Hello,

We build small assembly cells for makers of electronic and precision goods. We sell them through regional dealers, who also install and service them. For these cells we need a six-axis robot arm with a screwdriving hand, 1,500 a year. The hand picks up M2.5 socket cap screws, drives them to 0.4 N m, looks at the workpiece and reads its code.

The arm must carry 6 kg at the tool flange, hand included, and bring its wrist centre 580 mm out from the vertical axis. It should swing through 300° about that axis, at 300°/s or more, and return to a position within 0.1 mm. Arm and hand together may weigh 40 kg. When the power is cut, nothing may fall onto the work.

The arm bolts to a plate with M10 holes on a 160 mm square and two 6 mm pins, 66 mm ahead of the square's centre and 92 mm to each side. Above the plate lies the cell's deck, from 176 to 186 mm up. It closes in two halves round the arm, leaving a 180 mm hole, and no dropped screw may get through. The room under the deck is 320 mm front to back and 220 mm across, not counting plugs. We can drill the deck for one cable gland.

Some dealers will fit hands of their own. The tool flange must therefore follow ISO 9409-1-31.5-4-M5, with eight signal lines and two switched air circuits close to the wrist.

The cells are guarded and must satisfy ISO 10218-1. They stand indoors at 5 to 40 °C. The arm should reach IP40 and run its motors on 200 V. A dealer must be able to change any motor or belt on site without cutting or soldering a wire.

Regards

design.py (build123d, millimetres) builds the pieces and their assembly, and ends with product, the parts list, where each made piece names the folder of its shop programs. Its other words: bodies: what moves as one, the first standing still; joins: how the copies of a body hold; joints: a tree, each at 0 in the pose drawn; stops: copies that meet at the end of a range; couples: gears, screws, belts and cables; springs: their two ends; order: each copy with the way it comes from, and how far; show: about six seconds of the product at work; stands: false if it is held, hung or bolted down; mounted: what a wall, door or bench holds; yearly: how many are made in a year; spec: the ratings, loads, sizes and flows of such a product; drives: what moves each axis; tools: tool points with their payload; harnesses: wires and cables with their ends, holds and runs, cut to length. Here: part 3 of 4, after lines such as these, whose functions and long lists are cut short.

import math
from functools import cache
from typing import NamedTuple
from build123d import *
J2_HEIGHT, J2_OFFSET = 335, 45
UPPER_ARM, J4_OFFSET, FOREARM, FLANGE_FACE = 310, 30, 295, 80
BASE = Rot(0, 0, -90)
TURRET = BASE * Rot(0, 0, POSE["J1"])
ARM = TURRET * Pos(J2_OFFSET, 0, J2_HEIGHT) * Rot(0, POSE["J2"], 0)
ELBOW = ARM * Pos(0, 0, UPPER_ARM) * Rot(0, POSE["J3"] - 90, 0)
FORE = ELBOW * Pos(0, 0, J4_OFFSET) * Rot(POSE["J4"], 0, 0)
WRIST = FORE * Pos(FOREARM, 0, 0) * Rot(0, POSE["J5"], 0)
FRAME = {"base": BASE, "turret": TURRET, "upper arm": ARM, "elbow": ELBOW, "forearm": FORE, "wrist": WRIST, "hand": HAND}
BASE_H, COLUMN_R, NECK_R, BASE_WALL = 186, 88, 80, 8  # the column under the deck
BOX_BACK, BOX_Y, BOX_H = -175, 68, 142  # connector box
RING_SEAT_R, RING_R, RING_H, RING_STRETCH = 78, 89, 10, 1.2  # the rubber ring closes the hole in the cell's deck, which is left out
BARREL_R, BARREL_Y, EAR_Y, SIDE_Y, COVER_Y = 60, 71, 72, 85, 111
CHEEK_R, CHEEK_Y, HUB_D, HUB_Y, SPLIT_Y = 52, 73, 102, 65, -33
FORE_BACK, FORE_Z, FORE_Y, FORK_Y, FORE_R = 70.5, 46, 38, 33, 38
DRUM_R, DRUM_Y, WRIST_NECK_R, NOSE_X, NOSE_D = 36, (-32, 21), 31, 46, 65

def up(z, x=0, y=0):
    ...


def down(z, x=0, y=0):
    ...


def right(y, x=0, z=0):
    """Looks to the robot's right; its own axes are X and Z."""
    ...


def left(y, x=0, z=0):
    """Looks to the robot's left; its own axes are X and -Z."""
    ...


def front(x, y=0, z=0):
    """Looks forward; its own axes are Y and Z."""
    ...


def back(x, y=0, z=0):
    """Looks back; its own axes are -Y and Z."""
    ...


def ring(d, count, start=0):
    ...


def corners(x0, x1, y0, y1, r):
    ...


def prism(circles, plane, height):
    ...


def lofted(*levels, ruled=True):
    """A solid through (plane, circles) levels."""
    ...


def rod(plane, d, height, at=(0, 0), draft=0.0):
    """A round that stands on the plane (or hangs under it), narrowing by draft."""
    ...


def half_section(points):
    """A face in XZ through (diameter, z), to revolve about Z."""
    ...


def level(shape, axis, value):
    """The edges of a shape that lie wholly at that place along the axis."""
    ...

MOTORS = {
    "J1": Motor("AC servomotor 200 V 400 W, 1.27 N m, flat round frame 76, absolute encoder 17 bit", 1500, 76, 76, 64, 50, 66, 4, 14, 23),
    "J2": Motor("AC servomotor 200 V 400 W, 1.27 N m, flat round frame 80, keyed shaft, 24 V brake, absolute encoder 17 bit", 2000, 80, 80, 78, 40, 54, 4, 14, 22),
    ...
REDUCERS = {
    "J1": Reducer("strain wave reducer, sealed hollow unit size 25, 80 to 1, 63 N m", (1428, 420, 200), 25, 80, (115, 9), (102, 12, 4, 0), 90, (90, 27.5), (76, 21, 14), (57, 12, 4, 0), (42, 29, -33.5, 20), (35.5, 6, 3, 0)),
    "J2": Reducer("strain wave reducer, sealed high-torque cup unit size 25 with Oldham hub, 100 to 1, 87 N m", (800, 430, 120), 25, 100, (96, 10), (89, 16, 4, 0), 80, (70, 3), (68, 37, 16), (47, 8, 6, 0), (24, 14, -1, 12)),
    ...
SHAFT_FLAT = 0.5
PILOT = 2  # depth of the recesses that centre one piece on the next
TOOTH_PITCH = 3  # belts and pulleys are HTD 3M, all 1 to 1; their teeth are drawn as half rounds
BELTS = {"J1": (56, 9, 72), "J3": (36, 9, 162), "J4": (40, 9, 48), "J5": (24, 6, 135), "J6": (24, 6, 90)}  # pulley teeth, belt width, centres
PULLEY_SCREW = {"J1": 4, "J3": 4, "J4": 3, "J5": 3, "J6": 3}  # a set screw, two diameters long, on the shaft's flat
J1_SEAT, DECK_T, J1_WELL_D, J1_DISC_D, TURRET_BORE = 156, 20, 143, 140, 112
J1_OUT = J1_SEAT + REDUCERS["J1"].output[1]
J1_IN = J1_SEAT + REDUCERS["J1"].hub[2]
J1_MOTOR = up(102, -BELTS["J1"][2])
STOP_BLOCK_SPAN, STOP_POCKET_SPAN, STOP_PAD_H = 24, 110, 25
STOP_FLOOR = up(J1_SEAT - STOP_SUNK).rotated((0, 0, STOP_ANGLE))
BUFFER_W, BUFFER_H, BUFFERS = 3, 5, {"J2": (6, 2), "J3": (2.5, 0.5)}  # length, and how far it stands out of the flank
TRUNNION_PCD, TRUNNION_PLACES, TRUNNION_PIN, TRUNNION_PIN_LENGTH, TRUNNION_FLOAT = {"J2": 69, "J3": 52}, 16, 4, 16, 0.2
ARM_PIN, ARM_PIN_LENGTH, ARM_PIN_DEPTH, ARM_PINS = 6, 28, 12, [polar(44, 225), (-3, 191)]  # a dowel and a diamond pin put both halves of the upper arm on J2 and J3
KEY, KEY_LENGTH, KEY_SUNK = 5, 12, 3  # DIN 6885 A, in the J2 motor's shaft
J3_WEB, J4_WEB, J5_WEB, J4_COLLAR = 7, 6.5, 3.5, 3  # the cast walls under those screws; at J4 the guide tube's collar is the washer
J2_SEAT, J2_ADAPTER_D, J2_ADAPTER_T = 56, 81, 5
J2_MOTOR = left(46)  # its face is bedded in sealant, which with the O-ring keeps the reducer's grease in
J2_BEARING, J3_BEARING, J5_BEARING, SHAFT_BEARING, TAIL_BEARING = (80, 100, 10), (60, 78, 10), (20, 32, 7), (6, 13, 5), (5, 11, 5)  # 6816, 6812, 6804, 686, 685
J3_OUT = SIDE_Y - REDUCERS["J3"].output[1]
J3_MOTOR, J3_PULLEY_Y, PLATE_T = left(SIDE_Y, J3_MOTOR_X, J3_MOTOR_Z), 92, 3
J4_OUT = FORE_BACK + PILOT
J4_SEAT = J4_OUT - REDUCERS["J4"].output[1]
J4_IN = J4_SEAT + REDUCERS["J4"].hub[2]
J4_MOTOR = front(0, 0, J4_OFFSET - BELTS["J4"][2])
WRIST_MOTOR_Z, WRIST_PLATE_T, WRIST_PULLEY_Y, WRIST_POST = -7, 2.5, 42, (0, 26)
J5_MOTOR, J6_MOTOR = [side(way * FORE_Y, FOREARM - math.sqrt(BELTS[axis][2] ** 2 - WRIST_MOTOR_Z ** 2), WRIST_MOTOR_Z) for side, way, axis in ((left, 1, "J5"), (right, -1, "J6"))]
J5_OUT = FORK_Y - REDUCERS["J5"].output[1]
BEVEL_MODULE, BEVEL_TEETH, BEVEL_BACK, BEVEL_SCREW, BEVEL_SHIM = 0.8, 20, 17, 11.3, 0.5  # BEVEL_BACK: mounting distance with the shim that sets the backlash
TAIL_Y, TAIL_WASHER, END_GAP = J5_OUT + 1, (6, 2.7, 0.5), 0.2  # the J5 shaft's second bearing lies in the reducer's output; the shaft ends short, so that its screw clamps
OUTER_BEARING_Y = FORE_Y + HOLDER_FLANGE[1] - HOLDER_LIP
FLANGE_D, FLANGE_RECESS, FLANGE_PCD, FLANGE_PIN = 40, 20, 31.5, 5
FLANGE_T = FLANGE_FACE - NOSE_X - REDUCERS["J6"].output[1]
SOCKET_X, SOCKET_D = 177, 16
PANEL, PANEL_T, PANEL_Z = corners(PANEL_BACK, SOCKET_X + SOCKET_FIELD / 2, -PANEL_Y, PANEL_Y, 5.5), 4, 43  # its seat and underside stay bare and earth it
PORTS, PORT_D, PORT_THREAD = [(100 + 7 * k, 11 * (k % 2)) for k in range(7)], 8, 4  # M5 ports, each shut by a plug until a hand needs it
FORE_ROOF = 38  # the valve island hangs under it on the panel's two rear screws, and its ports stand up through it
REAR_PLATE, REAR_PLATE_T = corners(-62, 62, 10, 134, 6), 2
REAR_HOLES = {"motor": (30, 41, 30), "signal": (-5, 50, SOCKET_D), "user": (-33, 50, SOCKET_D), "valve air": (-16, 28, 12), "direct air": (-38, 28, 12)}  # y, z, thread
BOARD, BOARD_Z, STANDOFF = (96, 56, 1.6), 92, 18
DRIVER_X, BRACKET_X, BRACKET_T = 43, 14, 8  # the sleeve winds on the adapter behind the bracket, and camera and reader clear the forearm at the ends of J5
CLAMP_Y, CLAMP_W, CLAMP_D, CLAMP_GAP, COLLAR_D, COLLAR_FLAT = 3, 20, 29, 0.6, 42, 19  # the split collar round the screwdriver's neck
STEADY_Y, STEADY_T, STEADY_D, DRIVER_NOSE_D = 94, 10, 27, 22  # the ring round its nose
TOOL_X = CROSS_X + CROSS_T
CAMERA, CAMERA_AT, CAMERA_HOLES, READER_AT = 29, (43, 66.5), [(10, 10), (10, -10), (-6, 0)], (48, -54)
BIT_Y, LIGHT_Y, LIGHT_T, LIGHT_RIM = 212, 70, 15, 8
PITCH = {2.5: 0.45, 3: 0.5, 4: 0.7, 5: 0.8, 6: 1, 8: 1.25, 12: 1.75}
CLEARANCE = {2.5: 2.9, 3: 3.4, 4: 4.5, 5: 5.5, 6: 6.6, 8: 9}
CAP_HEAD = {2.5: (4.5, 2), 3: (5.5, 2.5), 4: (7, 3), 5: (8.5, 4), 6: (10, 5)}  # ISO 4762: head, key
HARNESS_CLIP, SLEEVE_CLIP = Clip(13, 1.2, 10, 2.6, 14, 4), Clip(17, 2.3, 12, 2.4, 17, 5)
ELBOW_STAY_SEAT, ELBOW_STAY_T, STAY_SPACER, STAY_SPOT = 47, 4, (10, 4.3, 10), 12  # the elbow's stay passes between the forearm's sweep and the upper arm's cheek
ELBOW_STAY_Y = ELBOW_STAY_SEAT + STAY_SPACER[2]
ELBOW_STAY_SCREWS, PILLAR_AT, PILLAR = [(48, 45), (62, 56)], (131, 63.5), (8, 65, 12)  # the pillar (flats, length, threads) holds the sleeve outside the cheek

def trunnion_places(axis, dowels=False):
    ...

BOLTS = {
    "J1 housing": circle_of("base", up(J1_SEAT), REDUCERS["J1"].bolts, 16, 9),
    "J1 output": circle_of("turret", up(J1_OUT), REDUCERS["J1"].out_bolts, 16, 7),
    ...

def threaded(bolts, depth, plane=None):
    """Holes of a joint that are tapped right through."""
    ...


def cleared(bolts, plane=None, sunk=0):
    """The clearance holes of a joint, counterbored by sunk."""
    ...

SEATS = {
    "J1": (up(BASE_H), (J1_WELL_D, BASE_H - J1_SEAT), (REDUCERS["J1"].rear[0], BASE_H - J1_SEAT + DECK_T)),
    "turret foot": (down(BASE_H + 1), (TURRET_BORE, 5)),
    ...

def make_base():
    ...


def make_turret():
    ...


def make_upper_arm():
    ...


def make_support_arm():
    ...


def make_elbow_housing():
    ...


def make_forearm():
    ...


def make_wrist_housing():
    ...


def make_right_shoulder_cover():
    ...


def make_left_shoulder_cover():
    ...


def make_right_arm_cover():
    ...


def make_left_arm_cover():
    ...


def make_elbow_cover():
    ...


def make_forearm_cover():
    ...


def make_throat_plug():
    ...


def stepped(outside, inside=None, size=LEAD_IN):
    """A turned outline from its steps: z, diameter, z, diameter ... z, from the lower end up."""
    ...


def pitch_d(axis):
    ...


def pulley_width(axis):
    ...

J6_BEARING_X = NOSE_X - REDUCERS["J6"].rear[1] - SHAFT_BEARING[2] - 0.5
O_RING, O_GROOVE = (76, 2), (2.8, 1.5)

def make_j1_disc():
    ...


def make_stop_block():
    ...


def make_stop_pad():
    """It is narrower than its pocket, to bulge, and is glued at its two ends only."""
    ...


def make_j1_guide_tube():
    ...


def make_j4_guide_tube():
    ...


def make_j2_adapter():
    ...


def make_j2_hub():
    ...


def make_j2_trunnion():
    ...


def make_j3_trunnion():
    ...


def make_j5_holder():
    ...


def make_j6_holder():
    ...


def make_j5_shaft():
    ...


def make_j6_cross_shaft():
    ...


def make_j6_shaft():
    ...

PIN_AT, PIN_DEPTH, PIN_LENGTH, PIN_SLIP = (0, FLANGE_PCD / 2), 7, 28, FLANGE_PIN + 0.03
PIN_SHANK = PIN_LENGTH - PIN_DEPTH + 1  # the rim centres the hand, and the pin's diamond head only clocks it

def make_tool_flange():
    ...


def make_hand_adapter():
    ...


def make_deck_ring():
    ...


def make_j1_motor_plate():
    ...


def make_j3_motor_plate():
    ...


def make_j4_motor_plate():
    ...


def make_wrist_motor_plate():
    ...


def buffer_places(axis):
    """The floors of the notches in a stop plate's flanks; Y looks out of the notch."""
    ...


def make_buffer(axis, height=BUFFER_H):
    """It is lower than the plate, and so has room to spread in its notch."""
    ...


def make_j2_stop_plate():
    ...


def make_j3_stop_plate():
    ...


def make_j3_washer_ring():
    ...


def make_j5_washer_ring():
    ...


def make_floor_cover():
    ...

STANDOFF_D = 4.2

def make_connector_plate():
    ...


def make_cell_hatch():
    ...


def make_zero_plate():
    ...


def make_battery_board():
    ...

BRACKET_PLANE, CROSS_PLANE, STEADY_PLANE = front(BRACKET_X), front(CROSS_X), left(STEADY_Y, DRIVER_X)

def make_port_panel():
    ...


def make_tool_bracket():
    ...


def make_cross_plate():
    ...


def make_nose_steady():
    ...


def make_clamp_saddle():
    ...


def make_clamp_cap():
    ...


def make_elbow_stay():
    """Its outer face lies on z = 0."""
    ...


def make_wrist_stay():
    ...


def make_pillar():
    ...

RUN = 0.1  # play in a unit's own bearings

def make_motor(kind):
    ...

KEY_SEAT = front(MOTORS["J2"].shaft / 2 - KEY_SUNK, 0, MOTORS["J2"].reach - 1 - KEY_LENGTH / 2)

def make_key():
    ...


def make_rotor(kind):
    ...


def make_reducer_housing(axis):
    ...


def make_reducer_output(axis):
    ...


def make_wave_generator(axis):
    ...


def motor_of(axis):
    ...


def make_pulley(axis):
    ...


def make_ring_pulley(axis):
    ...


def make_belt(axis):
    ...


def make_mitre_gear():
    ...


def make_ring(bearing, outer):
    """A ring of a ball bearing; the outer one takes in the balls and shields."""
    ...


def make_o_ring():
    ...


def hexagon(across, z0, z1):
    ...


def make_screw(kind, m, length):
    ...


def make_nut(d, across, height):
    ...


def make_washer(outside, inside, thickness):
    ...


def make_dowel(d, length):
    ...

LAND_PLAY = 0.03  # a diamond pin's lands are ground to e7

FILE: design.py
def make_diamond_pin(d, length, shank):
    """Beyond its shank it keeps two lands, which bear along Y only."""
    with BuildPart() as pin:
        add(make_dowel(d, length))
        with BuildSketch(mode=Mode.PRIVATE) as head:
            Polygon((0.4 * d, 0), (0, 0.65 * d), (-0.4 * d, 0), (0, -0.65 * d), align=None)
            Circle((d - LAND_PLAY) / 2, mode=Mode.INTERSECT)
        with BuildSketch(up(shank)):
            Circle(d)
            add(head.sketch, mode=Mode.SUBTRACT)
        extrude(amount=length - shank, mode=Mode.SUBTRACT)
    return pin.part


def make_standoff():
    with BuildPart() as standoff:
        add(rod(up(0), STANDOFF_D, REAR_PLATE_T + STANDOFF))
        Hole(1.5)
    return standoff.part


def make_clinch_nut():
    with BuildPart() as nut:
        add([rod(up(0), 6.3, 1.5), rod(up(0), STANDOFF_D, -0.9)])
        Hole(1.5)
    return nut.part


def make_clip(size):
    x, _, z = size.centre
    with BuildPart() as clip:
        with BuildSketch(Plane.XZ):
            with Locations((-size.width / 2, 0)):
                Rectangle(x + size.width / 2, size.legs, align=Align.MIN)
            with Locations((x, z)):
                Circle(z - 0.01)
                Circle(size.d / 2, mode=Mode.SUBTRACT)
        extrude(amount=size.width / 2, both=True)
        Hole(CLEARANCE[size.m] / 2)
    return clip.part


SOCKET_BACK, SOCKET_FRONT = 8, 14
MOTOR_PINS, SIGNAL_PINS, USER_PINS, HAND_PINS = (31, 4), (13, 2.6), (19, 2.4), (10, 2.6)  # contacts and their pitch
HAND_HEADER = (12.2, 5.4, 4.5)  # JST PHD 2x5, so that the forearm unplugs


def contacts(count, pitch):
    """The places of a round connector's contacts, from the middle out."""
    places = [(pitch * (i + j % 2 / 2), pitch * j * math.sqrt(3) / 2) for i in range(-4, 5) for j in range(-4, 5)]
    return sorted(places, key=lambda p: (round(math.hypot(*p), 1), math.atan2(*p)))[:count]


def make_socket(d, count, pitch, header=None):
    """A round panel socket; its collar bears on the panel's back at z = 0."""
    with BuildPart() as socket:
        revolve(half_section(stepped((-SOCKET_BACK, d - 2, -2, d + 4, 0, d, SOCKET_FRONT))), Axis.Z)
        with BuildSketch(up(SOCKET_FRONT)):
            Circle(0.44 * d)
            Circle(0.44 * d - 1, mode=Mode.SUBTRACT)
            with Locations(*contacts(count, pitch)):
                Circle(pitch / 4)
        extrude(amount=-8, mode=Mode.SUBTRACT)
        if header:
            with BuildSketch(up(-SOCKET_BACK)):
                Rectangle(*header[:2])
            extrude(amount=header[2], mode=Mode.SUBTRACT)
    return socket.part


HOSES = {"valve air": 4, "direct air": 6}


def make_air_union(hose):
    with BuildPart() as union:
        revolve(half_section(stepped((-SOCKET_BACK, 11, -2, 15, 0, 12, 10, 10, SOCKET_FRONT), (-SOCKET_BACK, hose, -1, hose - 1.5, 2, hose, SOCKET_FRONT), 0.3)), Axis.Z)
    return union.part


def make_port_plug():
    with BuildPart() as plug:
        revolve(half_section(stepped((-PORT_THREAD, 5, 0, PORT_D, 3.5))), Axis.Z)
        add(hexagon(2.5, 1, 3.5), mode=Mode.SUBTRACT)
    return plug.part


ISLAND_UNDER, ISLAND_FLANGE, PORT_DEPTH = FORE_ROOF - 9, 7, 6
ISLAND_SOCKET = down(ISLAND_UNDER, 145, -4).rotated((0, 0, 90))
INLETS, INLET_LENGTH = [back(120, -11.5), back(120)], 17  # they look back along J4, and each hose turns freely in its own


def make_valve_island():
    """Manifold, flange, ports, three valves, and the leg that carries the rotary inlets; built to the robot maker's order"""
    flange = BOLTS["island"]
    with BuildPart() as island:
        add(prism(corners(93, 157, -16, 16, 3), up(ISLAND_UNDER), FORE_ROOF - ISLAND_UNDER))
        add(prism([(*at, 4.5) for at in flange.points], flange.plane, -ISLAND_FLANGE))
        add([rod(up(FORE_ROOF), PORT_D, FORE_Z - FORE_ROOF, at) for at in PORTS])
        add([prism(corners(95, 125, y - 5, y + 5, 1), up(ISLAND_UNDER), -13) for y in (-10.5, 0, 10.5)])
        add(prism(corners(128, 136, -12, -1, 1), up(ISLAND_UNDER), INLETS[1].origin.Z - ISLAND_UNDER))
        for inlet, hose in zip(INLETS, HOSES.values()):
            add(rod(inlet, hose + 6, -INLET_LENGTH))
            add(rod(inlet, hose, 3 - INLET_LENGTH), mode=Mode.SUBTRACT)
        add(threaded(flange, ISLAND_FLANGE) + [rod(up(FORE_Z), 5, -PORT_DEPTH, at) for at in PORTS], mode=Mode.SUBTRACT)
        with Locations(ISLAND_SOCKET):  # JST PHD 2x4
            Box(10.2, 5.4, 9, mode=Mode.SUBTRACT)
    return island.part


# ---------------------------------------------------------------- bought tools of the hand; z runs along the screwdriver
DRIVER = [(0, -202), (11, -202), (14, -186), (18, -184), (28, -174), (33, -163), (33, -147), (31, -146), (33, -145), (33, -138), (31, -137), (33, -136),
          (33, -126), (34, -125), (34, -101), (33, -100), (33, CLAMP_Y - CLAMP_W / 2), (CLAMP_D, CLAMP_Y - CLAMP_W / 2), (CLAMP_D, 58), (DRIVER_NOSE_D, 60), (DRIVER_NOSE_D, 105), (14, 105), (14, 115), (0, 115)]
DRIVER_NOSE, COLLAR_Z, MOUTH_D, MOUTH_TRAVEL, HEAD_POCKET = DRIVER[-1][1], (135, 139), 6, 4, (4.6, 2)  # the pocket takes an ISO 4762 M2.5 head
SPRING_WIRE, SPRING_D, SPRING_FREE, SPRING_COILS = 0.6, 9, 30, 9  # holds the mouthpiece out with 3 N
PICKUP = [(16, 105), (18, 106), (18, 136), (21, 137.5), (21, 141.5), (17, 143), (17, 168), (12, 174), (12, 178), (9, 180), (9, 184), (8, 185)]
PICKUP_WAY = [(MOUTH_D + 0.05, 185), (MOUTH_D + 0.05, 161), (9, 161), (9, 149), (MOUTH_D + 0.05, 149), (MOUTH_D + 0.05, COLLAR_Z[1]), (12, COLLAR_Z[1]), (12, DRIVER_NOSE + 1), (14, DRIVER_NOSE + 1), (14, 105)]
PICKUP_FLATS, PICKUP_PORT, PORT_ANGLE = (16, 143, 174), 153, -27  # the spanner flats: across, from, to; the M5 port lies on one of them
VACUUM_HOSE, VACUUM_BORE, HOSE_DEPTH = 6, 4, 10  # the hose goes this deep into a push-in fitting
FITTING_STUD, FITTING_H, FITTING_L, FITTING_SWIVEL = 3.5, 14, 16, 6.5
FILTER_D, FILTER_L, FILTER_CAP, FILTER_SPIGOT, FILTER_GAP = 15, 32, 12, (11, 5), 26  # FILTER_GAP: bare hose between fitting and filter
HOSE_HOLDER = (19, 1.5, 6)  # width and thickness of its pad, height of the hose
NOSE_CLIP = [(5, 170), (18, 171), (16, 181), (10, 196), (5, 196)]  # the tab by which it is pulled off
READER_W, READER_H, READER_ENDS, READER_NOSE = 36, 23, (-19, 19), -44
READER_SEAM = [(-9, 0), (-9, 3), (12, 20), (12, READER_H)]  # the back swivels on this slanted face
READER_DISPLAY, READER_KEY, READER_GLAND = corners(-13, 13, -12, 5, 1.5), [(-7, 19.5, 2.3), (-3, 13.5, 1.5)], Plane((21.5, 20, 7), z_dir=(4, 3, 0))


def make_screwdriver():
    with BuildPart() as driver:
        revolve(half_section(DRIVER), Axis.Z)
        add(Rot(0, 0, -25) * front(16, 0, -93).location * make_screw("Button", 4, 6))  # the screw of its shell
        add([rod(up(115), 3 + RUN, -45), rod(up(80 - RUN), 12, 10 + 2 * RUN)], mode=Mode.SUBTRACT)
    return driver.part

def make_spindle():
    tip = BIT_Y - HEAD_POCKET[1] - 1
    with BuildPart() as spindle:
        revolve(half_section([(0, 71), (3, 71), (3, 80), (11, 80), (11, 90), (3, 90), (3, tip - 4), (0, tip - 4)]), Axis.Z)
        add(hexagon(CAP_HEAD[2.5][1], tip - 4, tip))
    return spindle.part


def make_pickup():
    across, z0, z1 = PICKUP_FLATS
    with BuildPart() as pickup:
        revolve(half_section(PICKUP + PICKUP_WAY), Axis.Z)
        with BuildSketch(up(z0)):
            Circle(across)
            RegularPolygon(across / 2, 6, major_radius=False, rotation=30, mode=Mode.SUBTRACT)
        extrude(amount=z1 - z0, mode=Mode.SUBTRACT)
        add(rod(front(0, 0, PICKUP_PORT), 5, across), mode=Mode.SUBTRACT)
    return pickup.part


def make_nose_clip():
    (d, z0), (_, z1) = PICKUP[7:9]
    with BuildPart() as clip:
        with BuildSketch(Plane.XZ) as tab:
            Polygon(*NOSE_CLIP, align=None)
            fillet(tab.vertices(), 1.5)
        extrude(amount=1.5, both=True)
        add(rod(up(z0), d + 2, z1 - z0))
        revolve(half_section([(0, PICKUP[0][1]), *PICKUP, (0, PICKUP[-1][1])]), Axis.Z, mode=Mode.SUBTRACT)
    return clip.part


def make_fitting_stud():
    """The elbow fitting stands on z = 0, and its hose leaves along X."""
    with BuildPart() as stud:
        add([rod(up(0), 5, -FITTING_STUD), hexagon(8, 0, 4), rod(up(4), 5, 5)])
        Hole(1.25)
    return stud.part


def make_fitting_elbow():
    mouth = front(FITTING_L, 0, FITTING_H)
    with BuildPart() as elbow:
        add(rod(mouth, 10.5, -FITTING_L - 6))
        fillet(elbow.edges().sort_by(Axis.X)[0], 4)
        add(rod(up(4), 8, FITTING_H - 4))
        add([rod(up(4), 5, 5), rod(up(4), 2.5, FITTING_H - 4), rod(mouth, VACUUM_BORE, -FITTING_L - 2), rod(mouth, VACUUM_HOSE, -HOSE_DEPTH), rod(mouth, 8, -3)], mode=Mode.SUBTRACT)
    return elbow.part


def make_fitting_collar():
    with BuildPart() as collar:
        revolve(half_section(stepped((-3, 8, 1, 11.5, 3.5), (-3, VACUUM_HOSE + RUN, 3.5), 0.4)), Axis.Z)
    return collar.part


def make_hose_holder():
    width, pad, height = HOSE_HOLDER
    with BuildPart() as holder:
        with BuildSketch():
            RectangleRounded(width, width, 1.5)
        extrude(amount=pad)
        with BuildSketch(front(0, 0, height)):
            Circle(VACUUM_HOSE / 2 + 1.5)
            Rectangle(VACUUM_HOSE + 1, height - pad, align=(Align.CENTER, Align.MAX))
            Circle(VACUUM_HOSE / 2, mode=Mode.SUBTRACT)
        extrude(amount=4, both=True)
    return holder.part


def make_mouthpiece():
    """It holds the screw by its head, and slides back over the bit until its tail meets the screwdriver's nose."""
    tail = DRIVER_NOSE + MOUTH_TRAVEL
    with BuildPart() as mouthpiece:
        revolve(half_section(stepped((tail, 7, COLLAR_Z[0], 11.5, COLLAR_Z[1], MOUTH_D, BIT_Y), (tail, 3 + RUN, COLLAR_Z[1], 3.6, BIT_Y - HEAD_POCKET[1], HEAD_POCKET[0], BIT_Y), 0.2)), Axis.Z)
        add(rod(front(0, 0, PICKUP_PORT + MOUTH_TRAVEL / 2), 2.5, MOUTH_D), mode=Mode.SUBTRACT)
    return mouthpiece.part


def make_filter():
    with BuildPart() as bowl:
        revolve(half_section(stepped((0, FILTER_D, FILTER_L), (0, FILTER_SPIGOT[0], FILTER_L), 0.3)), Axis.Z)
    return bowl.part


def make_filter_cap():
    d, depth = FILTER_SPIGOT
    with BuildPart() as cap:
        revolve(half_section(stepped((-depth, d, 0, FILTER_D + 0.5, 5, 12, 9, 8, 10, 11, FILTER_CAP), (-depth, VACUUM_BORE, FILTER_CAP - HOSE_DEPTH, VACUUM_HOSE, FILTER_CAP), 0.4)), Axis.Z)
    return cap.part


def make_camera():
    """Its foot lies on z = 0 and its lens looks along X."""
    axis = front(0, 0, CAMERA / 2)
    with BuildPart() as camera:
        add(prism(corners(-CAMERA / 2, CAMERA / 2, -CAMERA / 2, CAMERA / 2, 2), axis.offset(-17), 34))
        add([rod(axis, 24, LIGHT_Y - CAMERA_AT[0] + 5), rod(axis, 10, -23)])
        add(prism(corners(-11, -4, 6, 12, 1), axis, -20))  # its trigger socket
        with Locations(*CAMERA_HOLES):
            Hole(1.5, BOLTS["camera"].depth)
    return camera.part


def make_ring_light():
    with BuildPart() as light:
        with BuildSketch():
            RectangleRounded(60, 60, 4)
        extrude(amount=LIGHT_T)
        chamfer(light.edges().filter_by(Plane.XY), 1)
        add(rod(up(LIGHT_T), 42, LIGHT_RIM))
        with Locations(up(LIGHT_T + LIGHT_RIM)):
            CounterSinkHole(13, 19, LIGHT_T + LIGHT_RIM, 90)
        add(cleared(BOLTS["light"], up(0)), mode=Mode.SUBTRACT)
    return light.part


def reader_section(inset=0, corner=3):
    return corners(inset - READER_W / 2, READER_W / 2 - inset, inset, READER_H - inset, corner)


def reader_half(mode):
    """The reader's case behind its seam, or all but that. Its foot lies on z = 0 and it looks along -Y."""
    front_end, back_end = READER_ENDS
    with BuildPart() as half:
        add(prism(reader_section(), right(back_end), back_end - front_end))
        chamfer(level(half.part, Axis.Y, back_end), 1.5)
        with BuildSketch(front(0)):
            Polygon(*READER_SEAM[::-1], (back_end, 0), (back_end, READER_H), align=None)
        extrude(amount=READER_W, both=True, mode=mode)
        with Locations(*BOLTS["reader"].points):
            Hole(1.5, BOLTS["reader"].depth)
    return half.part


def make_reader_key():
    with BuildPart() as key:
        add(prism(READER_KEY, front(-2), 4))
        fillet(key.edges().filter_by(Plane.YZ), 0.8)
    return key.part


READER_KEYS = [Pos(side * (READER_W / 2 - 1.4), 0) for side in (1, -1)]


def make_reader():
    with BuildPart() as reader:
        add(reader_half(Mode.SUBTRACT))
        add([prism(READER_DISPLAY, up(READER_H), -1), *[place * make_reader_key() for place in READER_KEYS]], mode=Mode.SUBTRACT)
    return reader.part


def make_reader_back():
    with BuildPart() as rear:
        add(reader_half(Mode.INTERSECT))
        add(rod(READER_GLAND.offset(-10), 9, 10, draft=0.08))
    return rear.part


def make_reader_display():
    with BuildPart() as display:
        add(prism(READER_DISPLAY, up(READER_H - 1), 0.8))
        with BuildSketch(up(READER_H - 1, 0, 1)):  # five status lights
            with GridLocations(4.8, 0, 5, 1):
                RectangleRounded(3, 4, 0.8)
        extrude(amount=1.3)
    return display.part


def make_reader_hood():
    with BuildPart() as hood:
        add(lofted((right(READER_ENDS[0]), reader_section()), (right(READER_NOSE + 4), reader_section(0.5, 4)), (right(READER_NOSE), reader_section(2.5, 4))))
        add(prism(reader_section(4.5), right(READER_NOSE), -1.5), mode=Mode.SUBTRACT)  # its window
    return hood.part


# ---------------------------------------------------------------- places
class Drive(NamedTuple):
    """One axis: the link and face of its motor, of its reducer's housing, and of that housing as the driven link sees it."""
    motor: tuple
    housing: tuple
    output: tuple
    sockets: int  # the motor is turned this far about its shaft
    rated: float
    peak: float
    speed: int


# Each rated torque is the lesser of the reducer's own and of motor x ratio x 0.7 (0.75 at J3); J6 is held lower for its mitre pair.
# Stretched out with 6 kg on the flange, J2 holds 84 N m, so there the load's centre stays within 40 mm of it; the hand's 1.3 kg belongs to those 6 kg.
DRIVES = {
    "J1": Drive(("base", J1_MOTOR), ("base", up(J1_SEAT)), ("turret", up(J1_SEAT)), 90, 63, 137, 375),
    "J2": Drive(("upper arm", J2_MOTOR), ("upper arm", left(J2_SEAT)), ("turret", left(J2_SEAT, J2_OFFSET, J2_HEIGHT)), 180, 87, 204, 300),
    "J3": Drive(("upper arm", J3_MOTOR), ("upper arm", right(SIDE_Y, 0, UPPER_ARM)), ("elbow", right(SIDE_Y)), 0, 38, 96, 375),
    "J4": Drive(("elbow", J4_MOTOR), ("elbow", front(J4_SEAT, 0, J4_OFFSET)), ("forearm", front(J4_SEAT)), 90, 18, 43, 410),
    "J5": Drive(("forearm", J5_MOTOR), ("forearm", right(FORK_Y, FOREARM)), ("wrist", right(FORK_Y)), 180, 14, 29, 410),
    "J6": Drive(("forearm", J6_MOTOR), ("wrist", front(NOSE_X)), ("hand", front(NOSE_X - FLANGE_FACE)), 0, 5.4, 18, 660),
}
PULLEY_LIFT = {"J1": J1_IN + PILOT - pulley_width("J1") - J1_MOTOR.origin.Z, "J3": J3_PULLEY_Y - SIDE_Y, "J4": J4_IN + PILOT - pulley_width("J4"),
               "J5": WRIST_PULLEY_Y - FORE_Y, "J6": WRIST_PULLEY_Y - FORE_Y}  # over the motor's face


def on(link, plane=Plane.XY):
    return FRAME[link] * plane.location


def point(place, *p):
    return [round(v, 4) for v in (FRAME.get(place, place) * Pos(*p or (0, 0, 0))).position]


def way(place, *p):
    return [round(a - b, 6) / 100 for a, b in zip(point(place, *[100 * v for v in p or (0, 0, 1)]), point(place))]


def motor_place(axis):
    return on(*DRIVES[axis].motor) * Rot(0, 0, DRIVES[axis].sockets)


def belt_place(axis, along=0, lift=0):
    """On the motor's pulley (along = 0) or the driven one (1), with X from the one to the other."""
    face = Plane(on(*DRIVES[axis].motor))
    driven = face.to_local_coords(on(*DRIVES["J5" if axis == "J6" else axis].housing).position)
    return face.location * Rot(0, 0, math.degrees(math.atan2(driven.Y, driven.X))) * Pos(along * BELTS[axis][2], 0, PULLEY_LIFT[axis] + lift)


def rotor_place(axis):
    return belt_place(axis, 0, -PULLEY_LIFT[axis]) if axis in BELTS else on(*DRIVES[axis].motor)


J5_SHAFT, CROSS_SHAFT = belt_place("J5", 1, -WRIST_PULLEY_Y), belt_place("J6", 1, -WRIST_PULLEY_Y)
MESH = Plane(on("wrist", right(0))).to_local_coords(Vector(point(CROSS_SHAFT, 1, 0, 0)))
J6_SHAFT = on("wrist", front(0)) * Rot(0, 0, 180 + 180 / BEVEL_TEETH - math.degrees(math.atan2(MESH.Y, MESH.X)) % (360 / BEVEL_TEETH))
GENERATORS = {**{axis: on(*drive.housing) for axis, drive in DRIVES.items()}, "J3": belt_place("J3", 1, -PULLEY_LIFT["J3"]) * Rot(180, 0, 0),
              "J5": J5_SHAFT * Pos(0, 0, FORK_Y) * Rot(180, 0, 0), "J6": J6_SHAFT * Pos(0, 0, NOSE_X)}
PULLEYS = [("J1", 0), ("J3", 0), ("J3", 1), ("J4", 0), ("J5", 0), ("J5", 1), ("J6", 0), ("J6", 1)]
SHAFT_BEARINGS = [shaft_place * Pos(0, 0, z) for shaft_place, z in ((J5_SHAFT, OUTER_BEARING_Y - SHAFT_BEARING[2]), (CROSS_SHAFT, OUTER_BEARING_Y - SHAFT_BEARING[2]),
                                                                  (CROSS_SHAFT, BEVEL_BACK), (J6_SHAFT, BEVEL_BACK), (J6_SHAFT, J6_BEARING_X))]
SIDE_BEARINGS = {name: on(link, SEATS[name][0].offset(-SEATS[name][1][1])) for name, link in (("J2 bearing", "turret"), ("J3 bearing", "upper arm"), ("J5 bearing", "wrist"))}
CLIPS = [on(BOLTS[joint].link, BOLTS[joint].plane) * Pos(*at, BOLTS[joint].grip - HARNESS_CLIP.legs) * Rot(0, 0, angle)
         for joint, angle in (("base clip", 90), ("ear clip", 0), ("cheek clip", 180)) for at in BOLTS[joint].points]
SLEEVE_CLAMPS = {name: on(*BOLTS[f"{name} clamp"][:2]) * Rot(0, 0, angle) for name, angle in (("turret", -80), ("arm", 180), ("elbow", 90), ("wrist", -84), ("hand", -74))}
TRUNNION_PINS = [on(BOLTS[f"{axis} trunnion"].link, BOLTS[f"{axis} trunnion"].plane) * Pos(*at, -TRUNNION_PIN_LENGTH / 2) for axis in TRUNNION_PCD for at in trunnion_places(axis, dowels=True)]
ARM_PIN_LINE = Vector(ARM_PINS[1]) - Vector(ARM_PINS[0])
ARM_PIN_PLACES = [on("upper arm", right(SPLIT_Y + ARM_PIN_DEPTH, *at)) * Rot(0, 0, math.degrees(math.atan2(ARM_PIN_LINE.Y, ARM_PIN_LINE.X))) for at in ARM_PINS]
TAIL_PLACE = on("wrist", left(TAIL_Y))
REAR = {name: on("base", back(BOX_BACK, y, z)) for name, (y, z, _) in REAR_HOLES.items()}
PANEL_PLACE, BOARD_PLACE = on("forearm", up(PANEL_Z)), on("base", BOLTS["board"].plane)
TOOL_AXIS, CLAMP_PLACE = on("hand", left(0, DRIVER_X)), on("hand", front(DRIVER_X, CLAMP_Y))
CAMERA_PLACE, READER_PLACE = on("hand", front(TOOL_X, *CAMERA_AT)), on("hand", front(TOOL_X, *READER_AT))
PICKUP_PLACE = TOOL_AXIS * Rot(0, 0, PORT_ANGLE)
FITTING_PLACE = PICKUP_PLACE * front(PICKUP_FLATS[0] / 2, 0, PICKUP_PORT).location * Rot(0, 0, FITTING_SWIVEL - 90)
FITTING_MOUTH = FITTING_PLACE * front(FITTING_L, 0, FITTING_H).location
FILTER_PLACE = FITTING_MOUTH * Pos(0, 0, FILTER_GAP + FILTER_CAP)
HOLDER_PLACE = CLAMP_PLACE * Pos(0, 0, COLLAR_FLAT)

SCREWS = [(joint, b.piece, on(b.link, b.plane) * Pos(*at, b.grip)) for joint, b in BOLTS.items() for at in b.points]
SCREWS += [(f"{axis} pulley {along}", f"Set screw M{PULLEY_SCREW[axis]}x{2 * PULLEY_SCREW[axis]}",
            belt_place(axis, along, pulley_width(axis) / 2) * front(MOTORS[motor_of(axis)].shaft / 2 - SHAFT_FLAT + 2 * PULLEY_SCREW[axis]).location) for axis, along in PULLEYS]
SCREWS += [(joint, "Set screw M3x3", place * front(SHAFT_BEARING[0] / 2 - SHAFT_FLAT + 3, 0, BEVEL_SCREW).location) for joint, place in (("cross gear", CROSS_SHAFT), ("J6 gear", J6_SHAFT))]


def places(piece):
    return [place for _, name, place in SCREWS if name == piece]


def screws(*joints):
    """The names of the screws of these joints."""
    return [f"{piece}-{[row[1] for row in SCREWS[:k + 1]].count(piece)}" for k, (joint, piece, _) in enumerate(SCREWS) if joint in joints]


if __name__ == "__main__":
    assembly = Compound(children=[
        BASE * make_base(),  # Base-1
        TURRET * make_turret(),  # Turret-1
        ARM * make_upper_arm(),  # Upper arm-1
        ARM * make_support_arm(),  # Support arm-1
        ELBOW * make_elbow_housing(),  # Elbow housing-1
        FORE * make_forearm(),  # Forearm-1
        WRIST * make_wrist_housing(),  # Wrist housing-1
        TURRET * make_right_shoulder_cover(),  # Right shoulder cover-1
        TURRET * make_left_shoulder_cover(),  # Left shoulder cover-1
        ARM * make_right_arm_cover(),  # Right arm cover-1
        ARM * make_left_arm_cover(),  # Left arm cover-1
        ELBOW * make_elbow_cover(),  # Elbow cover-1
        *[FORE * Rot(angle, 0, 0) * make_forearm_cover() for angle in (0, 180)],  # Forearm cover
        on("base", BOLTS["floor"].plane) * make_floor_cover(),  # Floor cover-1
        on("base", front(BOX_BACK - REAR_PLATE_T)) * make_connector_plate(),  # Connector plate-1
        on("base", up(BASE_H - RING_H)) * make_deck_ring(),  # Deck ring-1
        on("turret", BOLTS["zero pad"].plane) * make_zero_plate(),  # Zero plate-1
        on("base", STOP_FLOOR) * make_stop_block(),  # Stop block-1
        *[on("base", STOP_FLOOR) * side.location * make_stop_pad() for side in (up(0), down(STOP_PAD_H))],  # Stop pad
        on("turret", BOLTS["J2 stop"].plane) * make_j2_stop_plate(),  # J2 stop plate-1
        on("upper arm", BOLTS["J3 stop"].plane) * make_j3_stop_plate(),  # J3 stop plate-1
        *[on("turret", BOLTS["J2 stop"].plane) * place * make_buffer("J2") for place in buffer_places("J2")],  # J2 buffer
        *[on("upper arm", BOLTS["J3 stop"].plane) * place * make_buffer("J3") for place in buffer_places("J3")],  # J3 buffer
        *[place * make_dowel(TRUNNION_PIN, TRUNNION_PIN_LENGTH) for place in TRUNNION_PINS],  # Trunnion dowel
        ARM_PIN_PLACES[0] * make_dowel(ARM_PIN, ARM_PIN_LENGTH),  # Arm dowel-1
        ARM_PIN_PLACES[1] * make_diamond_pin(ARM_PIN, ARM_PIN_LENGTH, ARM_PIN_DEPTH),  # Arm diamond pin-1
        on("elbow", right(J3_OUT - J3_WEB)) * make_j3_washer_ring(),  # J3 washer ring-1
        on("wrist", right(J5_OUT - J5_WEB)) * make_j5_washer_ring(),  # J5 washer ring-1
        FORE * make_throat_plug(),  # Throat plug-1
        on("turret", up(J1_OUT)) * make_j1_disc(),  # J1 disc-1
        on("turret", up(J1_OUT)) * make_j1_guide_tube(),  # J1 guide tube-1
        on("forearm", front(J4_OUT)) * make_j4_guide_tube(),  # J4 guide tube-1
        on("upper arm", J2_MOTOR) * make_j2_adapter(),  # J2 adapter-1
        on("upper arm", left(J2_SEAT - O_GROOVE[1] / 2)) * make_o_ring(),  # O-ring-1
        on("turret", BOLTS["J2 output"].plane) * make_j2_hub(),  # J2 hub-1
        on("upper arm", BOLTS["J2 trunnion"].plane) * make_j2_trunnion(),  # J2 trunnion-1
        on("elbow", BOLTS["J3 trunnion"].plane) * make_j3_trunnion(),  # J3 trunnion-1
        on("forearm", left(0, FOREARM)) * make_j5_holder(),  # J5 holder-1
        on("forearm", right(0, FOREARM)) * make_j6_holder(),  # J6 holder-1
        J5_SHAFT * make_j5_shaft(),  # J5 shaft-1
        CROSS_SHAFT * make_j6_cross_shaft(),  # J6 cross shaft-1
        J6_SHAFT * make_j6_shaft(),  # J6 shaft-1
        *[place * make_mitre_gear() for place in (CROSS_SHAFT, J6_SHAFT)],  # Mitre gear
        *[place * Pos(0, 0, BEVEL_BACK - BEVEL_SHIM) * make_washer(8, SHAFT_BEARING[0] + RUN, BEVEL_SHIM) for place in (CROSS_SHAFT, J6_SHAFT)],  # Gear shim
        TAIL_PLACE * make_ring(TAIL_BEARING, True),  # Tail bearing outer-1
        TAIL_PLACE * make_ring(TAIL_BEARING, False),  # Tail bearing inner-1
        on("wrist", right(TAIL_Y)) * make_washer(*TAIL_WASHER),  # Tail washer-1
        on("hand", front(-FLANGE_T)) * make_tool_flange(),  # Tool flange-1
        on(*DRIVES["J1"].housing) * make_reducer_housing("J1"),  # J1 reducer-1
        on(*DRIVES["J1"].output) * make_reducer_output("J1"),  # J1 reducer output-1
        GENERATORS["J1"] * make_wave_generator("J1"),  # J1 wave generator-1
        motor_place("J1") * make_motor("J1"),  # J1 motor-1
        rotor_place("J1") * make_rotor("J1"),  # J1 rotor-1
        on(*DRIVES["J2"].housing) * make_reducer_housing("J2"),  # J2 reducer-1
        on(*DRIVES["J2"].output) * make_reducer_output("J2"),  # J2 reducer output-1
        GENERATORS["J2"] * make_wave_generator("J2"),  # J2 wave generator-1
        motor_place("J2") * make_motor("J2"),  # J2 motor-1
        rotor_place("J2") * make_rotor("J2"),  # J2 rotor-1
        rotor_place("J2") * KEY_SEAT.location * make_key(),  # J2 key-1
        on(*DRIVES["J3"].housing) * make_reducer_housing("J3"),  # J3 reducer-1
        on(*DRIVES["J3"].output) * make_reducer_output("J3"),  # J3 reducer output-1
        GENERATORS["J3"] * make_wave_generator("J3"),  # J3 wave generator-1
        motor_place("J3") * make_motor("J3"),  # J3 motor-1
        rotor_place("J3") * make_rotor("J3"),  # J3 rotor-1
        on(*DRIVES["J4"].housing) * make_reducer_housing("J4"),  # J4 reducer-1
        on(*DRIVES["J4"].output) * make_reducer_output("J4"),  # J4 reducer output-1
        GENERATORS["J4"] * make_wave_generator("J4"),  # J4 wave generator-1
        motor_place("J4") * make_motor("J4"),  # J4 motor-1
        rotor_place("J4") * make_rotor("J4"),  # J4 rotor-1
        on(*DRIVES["J5"].housing) * make_reducer_housing("J5"),  # J5 reducer-1
        on(*DRIVES["J5"].output) * make_reducer_output("J5"),  # J5 reducer output-1
        GENERATORS["J5"] * make_wave_generator("J5"),  # J5 wave generator-1
        on(*DRIVES["J6"].housing) * make_reducer_housing("J6"),  # J6 reducer-1
        on(*DRIVES["J6"].output) * make_reducer_output("J6"),  # J6 reducer output-1
        GENERATORS["J6"] * make_wave_generator("J6"),  # J6 wave generator-1
        *[motor_place(axis) * make_motor("Wrist") for axis in ("J5", "J6")],  # Wrist motor
        *[rotor_place(axis) * make_rotor("Wrist") for axis in ("J5", "J6")],  # Wrist rotor
        on("base", J1_MOTOR) * make_j1_motor_plate(),  # J1 motor plate-1
        on("upper arm", J3_MOTOR) * make_j3_motor_plate(),  # J3 motor plate-1
        on("elbow", J4_MOTOR) * make_j4_motor_plate(),  # J4 motor plate-1
        *[place * make_wrist_motor_plate() for place in (on("forearm", J5_MOTOR), on("forearm", J6_MOTOR) * down(WRIST_PLATE_T).location)],  # Wrist motor plate
        belt_place("J1") * make_pulley("J1"),  # J1 pulley-1
        on("base", up(J1_MOTOR.origin.Z + PULLEY_LIFT["J1"])) * make_ring_pulley("J1"),  # J1 ring pulley-1
        *[belt_place("J3", along) * make_pulley("J3") for along in (0, 1)],  # J3 pulley
        belt_place("J4") * make_pulley("J4"),  # J4 pulley-1
        on("elbow", front(PULLEY_LIFT["J4"], 0, J4_OFFSET)) * make_ring_pulley("J4"),  # J4 ring pulley-1
        *[belt_place(axis, along) * make_pulley("J5") for axis, along in PULLEYS[4:]],  # Wrist pulley
        belt_place("J1") * make_belt("J1"),  # J1 belt-1
        belt_place("J3") * make_belt("J3"),  # J3 belt-1
        belt_place("J4") * make_belt("J4"),  # J4 belt-1
        belt_place("J5") * make_belt("J5"),  # J5 belt-1
        belt_place("J6") * make_belt("J6"),  # J6 belt-1
        SIDE_BEARINGS["J2 bearing"] * make_ring(J2_BEARING, True),  # J2 bearing outer-1
        SIDE_BEARINGS["J2 bearing"] * make_ring(J2_BEARING, False),  # J2 bearing inner-1
        SIDE_BEARINGS["J3 bearing"] * make_ring(J3_BEARING, True),  # J3 bearing outer-1
        SIDE_BEARINGS["J3 bearing"] * make_ring(J3_BEARING, False),  # J3 bearing inner-1
        SIDE_BEARINGS["J5 bearing"] * make_ring(J5_BEARING, True),  # J5 bearing outer-1
        SIDE_BEARINGS["J5 bearing"] * make_ring(J5_BEARING, False),  # J5 bearing inner-1
        *[place * make_ring(SHAFT_BEARING, True) for place in SHAFT_BEARINGS],  # Shaft bearing outer
        *[place * make_ring(SHAFT_BEARING, False) for place in SHAFT_BEARINGS],  # Shaft bearing inner
        BOARD_PLACE * make_battery_board(),  # Battery board-1
        *[BOARD_PLACE * Pos(*at, -STANDOFF - REAR_PLATE_T) * make_standoff() for at in BOLTS["board"].points],  # Standoff
        *[on("base", front(BOX_BACK, 0, BOARD_Z)) * Pos(*at) * make_clinch_nut() for at in BOLTS["hatch"].points],  # Clinch nut
        on("base", back(BOX_BACK - REAR_PLATE_T, 0, BOARD_Z)) * make_cell_hatch(),  # Cell hatch-1
        REAR["motor"] * make_socket(REAR_HOLES["motor"][2], *MOTOR_PINS),  # Motor socket-1
        REAR["motor"] * Pos(0, 0, REAR_PLATE_T) * make_nut(REAR_HOLES["motor"][2], 34, 4),  # Motor socket nut-1
        REAR["signal"] * make_socket(SOCKET_D, *SIGNAL_PINS),  # Signal socket-1
        REAR["user"] * make_socket(SOCKET_D, *USER_PINS),  # User socket-1
        PANEL_PLACE * Pos(SOCKET_X, 0) * make_socket(SOCKET_D, *HAND_PINS, HAND_HEADER),  # Hand socket-1
        *[place * make_nut(SOCKET_D, 19, 4) for place in (REAR["user"] * Pos(0, 0, REAR_PLATE_T), PANEL_PLACE * Pos(SOCKET_X, 0, PANEL_T), REAR["signal"] * Pos(0, 0, REAR_PLATE_T))],  # Socket nut
        REAR["valve air"] * make_air_union(HOSES["valve air"]),  # Valve air union-1
        REAR["direct air"] * make_air_union(HOSES["direct air"]),  # Direct air union-1
        *[REAR[name] * Pos(0, 0, REAR_PLATE_T) * make_nut(12, 14, 4) for name in HOSES],  # Air union nut
        on("base", back(BOX_BACK - REAR_PLATE_T, *BOLTS["earth"].points[0])) * make_nut(4, 7, 3.2),  # Earth nut-1
        PANEL_PLACE * make_port_panel(),  # Port panel-1
        FORE * make_valve_island(),  # Valve island-1
        *[on("forearm", up(FORE_Z, *at)) * make_port_plug() for at in PORTS],  # Port plug
        *[place * make_clip(HARNESS_CLIP) for place in CLIPS],  # Harness clip
        *[place * make_clip(SLEEVE_CLIP) for place in SLEEVE_CLAMPS.values()],  # Sleeve clamp
        on("elbow", right(ELBOW_STAY_Y + ELBOW_STAY_T)) * make_elbow_stay(),  # Elbow stay-1
        *[on("elbow", left(ELBOW_STAY_SEAT, *at)) * make_washer(*STAY_SPACER) for at in ELBOW_STAY_SCREWS],  # Stay spacer
        on("elbow", left(ELBOW_STAY_Y + ELBOW_STAY_T, *PILLAR_AT)) * make_pillar(),  # Stay pillar-1
        WRIST * make_wrist_stay(),  # Wrist stay-1
        on("hand", front(0)) * make_hand_adapter(),  # Hand adapter-1
        on("hand", back(PIN_SHANK, *PIN_AT)) * Rot(0, 0, 90) * make_diamond_pin(FLANGE_PIN, PIN_LENGTH, PIN_SHANK),  # Dowel-1
        on("hand", BRACKET_PLANE) * make_tool_bracket(),  # Tool bracket-1
        on("hand", CROSS_PLANE) * make_cross_plate(),  # Cross plate-1
        on("hand", STEADY_PLANE) * make_nose_steady(),  # Nose steady-1
        HOLDER_PLACE * make_hose_holder(),  # Hose holder-1
        CLAMP_PLACE * Rot(180, 0, 0) * make_clamp_saddle(),  # Clamp saddle-1
        CLAMP_PLACE * make_clamp_cap(),  # Clamp cap-1
        TOOL_AXIS * make_screwdriver(),  # Screwdriver-1
        TOOL_AXIS * make_spindle(),  # Screwdriver spindle-1
        PICKUP_PLACE * make_pickup(),  # Vacuum pickup-1
        TOOL_AXIS * Rot(0, 0, -90) * make_nose_clip(),  # Pickup nose clip-1
        PICKUP_PLACE * make_mouthpiece(),  # Mouthpiece-1
        TOOL_AXIS * Pos(0, 0, DRIVER_NOSE) * make_washer(SPRING_D, SPRING_D - 2 * SPRING_WIRE, COLLAR_Z[0] - DRIVER_NOSE),  # Mouthpiece spring-1
        FITTING_PLACE * make_fitting_stud(),  # Fitting stud-1
        FITTING_PLACE * make_fitting_elbow(),  # Fitting elbow-1
        FITTING_MOUTH * make_fitting_collar(),  # Fitting collar-1
        FITTING_MOUTH * Pos(0, 0, -HOSE_DEPTH) * make_washer(VACUUM_HOSE, VACUUM_BORE, FILTER_GAP + 2 * HOSE_DEPTH),  # Vacuum tube-1
        FILTER_PLACE * make_filter(),  # Vacuum filter-1
        *[FILTER_PLACE * face.location * make_filter_cap() for face in (down(0), up(FILTER_L))],  # Vacuum filter cap
        CAMERA_PLACE * make_camera(),  # Camera-1
        on("hand", BOLTS["light"].plane) * make_ring_light(),  # Ring light-1
        READER_PLACE * make_reader(),  # Code reader-1
        READER_PLACE * make_reader_back(),  # Code reader back-1
        READER_PLACE * make_reader_display(),  # Code reader display-1
        *[READER_PLACE * place * make_reader_key() for place in READER_KEYS],  # Code reader key
        READER_PLACE * make_reader_hood(),  # Code reader hood-1
        *[place * make_screw("Button", 3, 6) for place in places("Button screw M3x6")],  # Button screw M3x6
        *[place * make_screw("Button", 3, 8) for place in places("Button screw M3x8")],  # Button screw M3x8
        *[place * make_screw("Button", 3, 20) for place in places("Button screw M3x20")],  # Button screw M3x20
        *[place * make_screw("Button", 4, 8) for place in places("Button screw M4x8")],  # Button screw M4x8
        *[place * make_screw("Button", 4, 10) for place in places("Button screw M4x10")],  # Button screw M4x10
        *[place * make_screw("Button", 4, 16) for place in places("Button screw M4x16")],  # Button screw M4x16
        *[place * make_screw("Button", 5, 8) for place in places("Button screw M5x8")],  # Button screw M5x8
        *[place * make_screw("Button", 5, 10) for place in places("Button screw M5x10")],  # Button screw M5x10

        *[place * make_screw("Button", 5, 12) for place in places("Button screw M5x12")],  # Button screw M5x12
        *[place * make_screw("Cap", 2.5, 8) for place in places("Cap screw M2.5x8")],  # Cap screw M2.5x8
        *[place * make_screw("Cap", 3, 10) for place in places("Cap screw M3x10")],  # Cap screw M3x10
        *[place * make_screw("Cap", 3, 16) for place in places("Cap screw M3x16")],  # Cap screw M3x16
        *[place * make_screw("Cap", 3, 20) for place in places("Cap screw M3x20")],  # Cap screw M3x20
        *[place * make_screw("Cap", 3, 30) for place in places("Cap screw M3x30")],  # Cap screw M3x30
        *[place * make_screw("Cap", 4, 8) for place in places("Cap screw M4x8")],  # Cap screw M4x8
        *[place * make_screw("Cap", 4, 10) for place in places("Cap screw M4x10")],  # Cap screw M4x10
        *[place * make_screw("Cap", 4, 12) for place in places("Cap screw M4x12")],  # Cap screw M4x12
        *[place * make_screw("Cap", 4, 16) for place in places("Cap screw M4x16")],  # Cap screw M4x16
        *[place * make_screw("Cap", 4, 20) for place in places("Cap screw M4x20")],  # Cap screw M4x20
        *[place * make_screw("Cap", 4, 25) for place in places("Cap screw M4x25")],  # Cap screw M4x25
        *[place * make_screw("Cap", 5, 10) for place in places("Cap screw M5x10")],  # Cap screw M5x10
        *[place * make_screw("Cap", 5, 16) for place in places("Cap screw M5x16")],  # Cap screw M5x16
        *[place * make_screw("Cap", 5, 20) for place in places("Cap screw M5x20")],  # Cap screw M5x20
        *[place * make_screw("Cap", 5, 25) for place in places("Cap screw M5x25")],  # Cap screw M5x25
        *[place * make_screw("Cap", 5, 30) for place in places("Cap screw M5x30")],  # Cap screw M5x30
        *[place * make_screw("Cap", 5, 40) for place in places("Cap screw M5x40")],  # Cap screw M5x40
        *[place * make_screw("Cap", 6, 16) for place in places("Cap screw M6x16")],  # Cap screw M6x16
        *[place * make_screw("Set", 3, 3) for place in places("Set screw M3x3")],  # Set screw M3x3
        *[place * make_screw("Set", 3, 6) for place in places("Set screw M3x6")],  # Set screw M3x6
        *[place * make_screw("Set", 4, 8) for place in places("Set screw M4x8")],  # Set screw M4x8
        *[place * make_screw("Set", 6, 6) for place in places("Set screw M6x6")],  # Set screw M6x6
        *[place * make_screw("Set", 8, 10) for place in places("Set screw M8x10")],  # Set screw M8x10
        *[place * make_screw("Set", 12, 12) for place in places("Set screw M12x12")],  # Set screw M12x12
        *[place * make_screw("Sunk", 3, 8) for place in places("Sunk screw M3x8")],  # Sunk screw M3x8
        *[place * make_screw("Sunk", 5, 12) for place in places("Sunk screw M5x12")],  # Sunk screw M5x12
        *[place * make_screw("Sunk", 8, 20) for place in places("Sunk screw M8x20")],  # Sunk screw M8x20
        *[place * make_screw("Post", 4, 6) for place in places("Tie post")],  # Tie post
    ])


# ---------------------------------------------------------------- the product
def made(material, finish, *names):
    return {name: {"folder": name.lower().replace(" ", "_"), "material": material, "finish": finish} for name in names}


def bought(name, material, finish, grams, *threads):
    return {"bought": name, "material": material, "finish": finish, "grams": grams, **({"threads": list(threads)} if threads else {})}


def thread(d, z0, z1, at=(0, 0), pitch=None, male=False):
    return {"male": male, "d": d, "pitch": pitch or PITCH[d], "from": [*at, z0], "to": [*at, z1]}


def unit_pieces():
    pieces = {}
    for kind, m in MOTORS.items():
        pieces[f"{kind} motor"] = bought(m.name, "steel", "black paint", round(0.75 * m.grams), *[thread(m.thread, 0, -10, at) for at in ring(m.pcd, 4, 45)])
        pieces[f"{kind} rotor"] = bought(m.name, "steel", "ground steel", round(0.25 * m.grams), *[thread(BOLTS["J2 end"].m, m.reach, m.reach - BOLTS["J2 end"].depth)] * (kind == "J2"))
    for axis, r in REDUCERS.items():
        out, housing = BOLTS[f"{axis} output"], BOLTS[f"{axis} housing"]
        access = [thread(b.m, r.output[1], r.output[1] - r.output[2]) for joint, b in BOLTS.items() if joint == f"{axis} access"]
        pieces[f"{axis} reducer"] = bought(r.name, "steel", "blackened steel", r.grams[0], *[thread(housing.m, 0, housing.depth, at) for at in housing.points if axis == "J5"])
        pieces[f"{axis} reducer output"] = bought(r.name, "steel", "ground steel", r.grams[1], *access, *[thread(out.m, r.output[1], r.output[1] - out.depth, at) for at in out.points])
        pieces[f"{axis} wave generator"] = bought(r.name, "steel", "ground steel", r.grams[2], *[thread(3, r.hub[2], r.hub[2] + 8, at) for at in (BOLTS[f"{axis} pulley"].points if r.in_bolts else [])])
    for axis, (teeth, width, centres) in BELTS.items():
        length = teeth * TOOTH_PITCH + 2 * centres
        pieces[f"{axis} belt"] = {**bought(f"timing belt round-tooth 3 mm, {width} wide, endless, {length} long", "rubber", "black rubber", round(length * width / 450)), "flexible": True}
        screw_hole = {**thread(PULLEY_SCREW[axis], 0, 0), "from": [pitch_d(axis) / 2 - 2, 0, pulley_width(axis) / 2], "to": [MOTORS[motor_of(axis)].shaft / 2, 0, pulley_width(axis) / 2]}
        pieces[f"{motor_of(axis)} pulley"] = bought(f"timing pulley round-tooth 3 mm, {teeth} teeth, for {width} belt, bore {MOTORS[motor_of(axis)].shaft}", "aluminium", "aluminium",
                                                   round(pitch_d(axis) ** 2 * width / 370), screw_hole)
        if REDUCERS[axis].in_bolts:
            pieces[f"{axis} ring pulley"] = bought(f"timing pulley round-tooth 3 mm, {teeth} teeth, hobbed, without flanges, bored {REDUCERS[axis].hub[1]} and drilled to order", "aluminium", "aluminium",
                                                   round((pitch_d(axis) ** 2 - REDUCERS[axis].hub[1] ** 2) * width / 430))
    return pieces


WHITE, STANDARD = "#f1efe8", {"Cap": "ISO4762", "Button": "ISO7380", "Sunk": "ISO10642", "Set": "ISO4026"}
PICKUP_UNIT = "vacuum screw pickup with sliding mouthpiece for M2.5 cap screws"
FITTING, FILTER = f"push-in swivel elbow M5, {VACUUM_HOSE} mm tube", f"in-line vacuum filter, push-in ends for {VACUUM_HOSE} mm tube"
SCREWDRIVER, READER = "electric screwdriver for robots, brushless motor 24 V 48 W, 0.55 N m, 1000 rpm", "fixed code reader 24 V 4 W, Ethernet"
PIECES = {
    **made("aluminium A356", f"{WHITE} paint", "Base", "Turret", "Upper arm", "Support arm", "Elbow housing", "Forearm", "Wrist housing"),
    **made("PC-ABS V0", f"{WHITE} plastic", "Right shoulder cover", "Left shoulder cover", "Right arm cover", "Left arm cover", "Elbow cover", "Forearm cover"),
    **made("steel DC01", "zinc steel", "Floor cover", "Connector plate", "Cell hatch", "J1 motor plate", "J3 motor plate", "J4 motor plate", "Wrist motor plate"),
    **made("steel DC01", f"{WHITE} paint", "Zero plate"),
    **made("steel C45", "blackened steel", "J1 disc", "J2 hub", "J5 holder", "J6 holder", "J5 shaft", "J6 cross shaft", "J6 shaft", "Tool flange",
           "Stop block", "J3 washer ring", "J5 washer ring"),
    **made("alloy steel 42CrMo4", "blackened steel", "J2 trunnion", "J3 trunnion", "J2 stop plate", "J3 stop plate"),
    **made("aluminium 6061-T6", "aluminium", "J2 adapter"),  # clear anodised
    **made("aluminium 7075-T6", "aluminium", "J4 guide tube"),  # clear anodised
    **made("aluminium 6061-T6", "#1c1c1e anodised", "Hand adapter", "Tool bracket", "Cross plate", "Nose steady", "Clamp saddle", "Clamp cap"),
    **made("aluminium 6061-T6", f"{WHITE} paint", "Port panel"),
    **made("acetal (POM)", "white plastic", "J1 guide tube"),
    **made("TPE", f"{WHITE} plastic", "Throat plug"),
    **made("rubber NBR", "black rubber", "Deck ring"),
    **made("rubber", "black rubber", "Stop pad"),  # cast urethane sheet
    **made("FR4", "green plastic", "Battery board"),
    **made("steel DC01", "blackened steel", "Elbow stay", "Wrist stay"),
    **unit_pieces(),
    **{piece: {"bought": f"{STANDARD[piece.split()[0]]} {piece.split()[-1]}"} for _, piece, _ in SCREWS if piece != "Tie post"},
    **{b.piece: {"bought": f"{STANDARD[b.kind]} M{b.m}x{b.length}", "finish": "zinc steel"} for b in (BOLTS["panel"], BOLTS["island"], BOLTS["top plug"])},
    **{f"J2 bearing {part}": bought("ball bearing 6816-2RS C3, 80 x 100 x 10, 13 kN", "bearing steel", "ground steel", grams) for part, grams in (("outer", 90), ("inner", 62))},
    **{f"J3 bearing {part}": bought("ball bearing 6812-2RS C3, 60 x 78 x 10, 11 kN", "bearing steel", "ground steel", grams) for part, grams in (("outer", 62), ("inner", 42))},
    **{f"J5 bearing {part}": {"bought": "BEARING 6804"} for part in ("outer", "inner")},
    **{f"Shaft bearing {part}": {"bought": "BEARING 686"} for part in ("outer", "inner")},
    **{f"Tail bearing {part}": {"bought": "BEARING 685"} for part in ("outer", "inner")},
    "Tail washer": {"bought": "ISO7089 M2.5"},
    "Gear shim": bought(f"shim ring 6 x 8 x {BEVEL_SHIM}, picked from a set in steps of 0.05", "steel", "ground steel", 0.1),
    "J2 key": bought(f"parallel key DIN 6885 A {KEY} x {KEY} x {KEY_LENGTH}", "steel", "ground steel", 2),
    "Mitre gear": bought("mitre bevel gear, module 0.8, 20 teeth, bore 6, carburised", "steel", "blackened steel", 7, {**thread(3, 0, 0), "from": [6, 0, BEVEL_SCREW], "to": [3, 0, BEVEL_SCREW]}),
    "O-ring": {"bought": f"ORING {O_RING[0]}x{O_RING[1]}"},
    "Dowel": bought(f"hardened diamond locating pin {FLANGE_PIN} m6 x {PIN_LENGTH}, round shank {PIN_SHANK} long, head e7", "bearing steel", "ground steel", 3),
    "Standoff": {"bought": f"STANDOFF M3x{STANDOFF + REAR_PLATE_T}"},
    "Clinch nut": {"bought": "CLINCH M3"},
    "Earth nut": {"bought": "ISO4032 M4"},
    "Arm dowel": bought(f"hardened dowel pin {ARM_PIN} m6 x {ARM_PIN_LENGTH} with extraction thread, ISO 8735", "bearing steel", "ground steel", 6),
    "Arm diamond pin": bought(f"hardened diamond locating pin {ARM_PIN} m6 x {ARM_PIN_LENGTH}, round shank {ARM_PIN_DEPTH} long, head e7", "bearing steel", "ground steel", 5),
    "Trunnion dowel": bought(f"hardened dowel pin {TRUNNION_PIN} m6 x {TRUNNION_PIN_LENGTH}, ISO 8734", "bearing steel", "ground steel", 1.6),
    **{f"{axis} buffer": bought(f"urethane buffer strip {BUFFER_W} x {BUFFER_H}, 60 Shore D, cut {length} long", "rubber", "black rubber", round(0.03 * length, 2)) for axis, (length, _) in BUFFERS.items()},
    "Tie post": bought("hexagon-head shoulder screw 7 x 25, M4", "steel", "blackened steel", 9, thread(4, 0, -6, male=True)),
    "Harness clip": {**bought(f"nylon P-clip {HARNESS_CLIP.d} mm, {HARNESS_CLIP.width} wide, M4", "pa6", "black plastic", 1), "flexible": True},
    "Sleeve clamp": bought(f"rubber-lined steel P-clip {SLEEVE_CLIP.d} mm, {SLEEVE_CLIP.width} wide, M5", "steel", "black rubber", 13),
    "Stay pillar": bought("hexagon spacer {} x {}, tapped M5 at both ends".format(*PILLAR), "steel", "blackened steel", 25, thread(5, 0, PILLAR[2]), thread(5, PILLAR[1], PILLAR[1] - PILLAR[2])),
    "Stay spacer": bought("round spacer {} x {} x {} for M4".format(*STAY_SPACER), "steel", "zinc steel", 5),
    "Motor socket": bought("round panel connector M30, 31 solder contacts size 16, 250 V 10 A", "brass", "nickel", 70, thread(30, 0, SOCKET_FRONT, pitch=1, male=True)),
    "Motor socket nut": bought("panel nut M30x1", "brass", "nickel", 10, thread(30, 0, 4, pitch=1)),
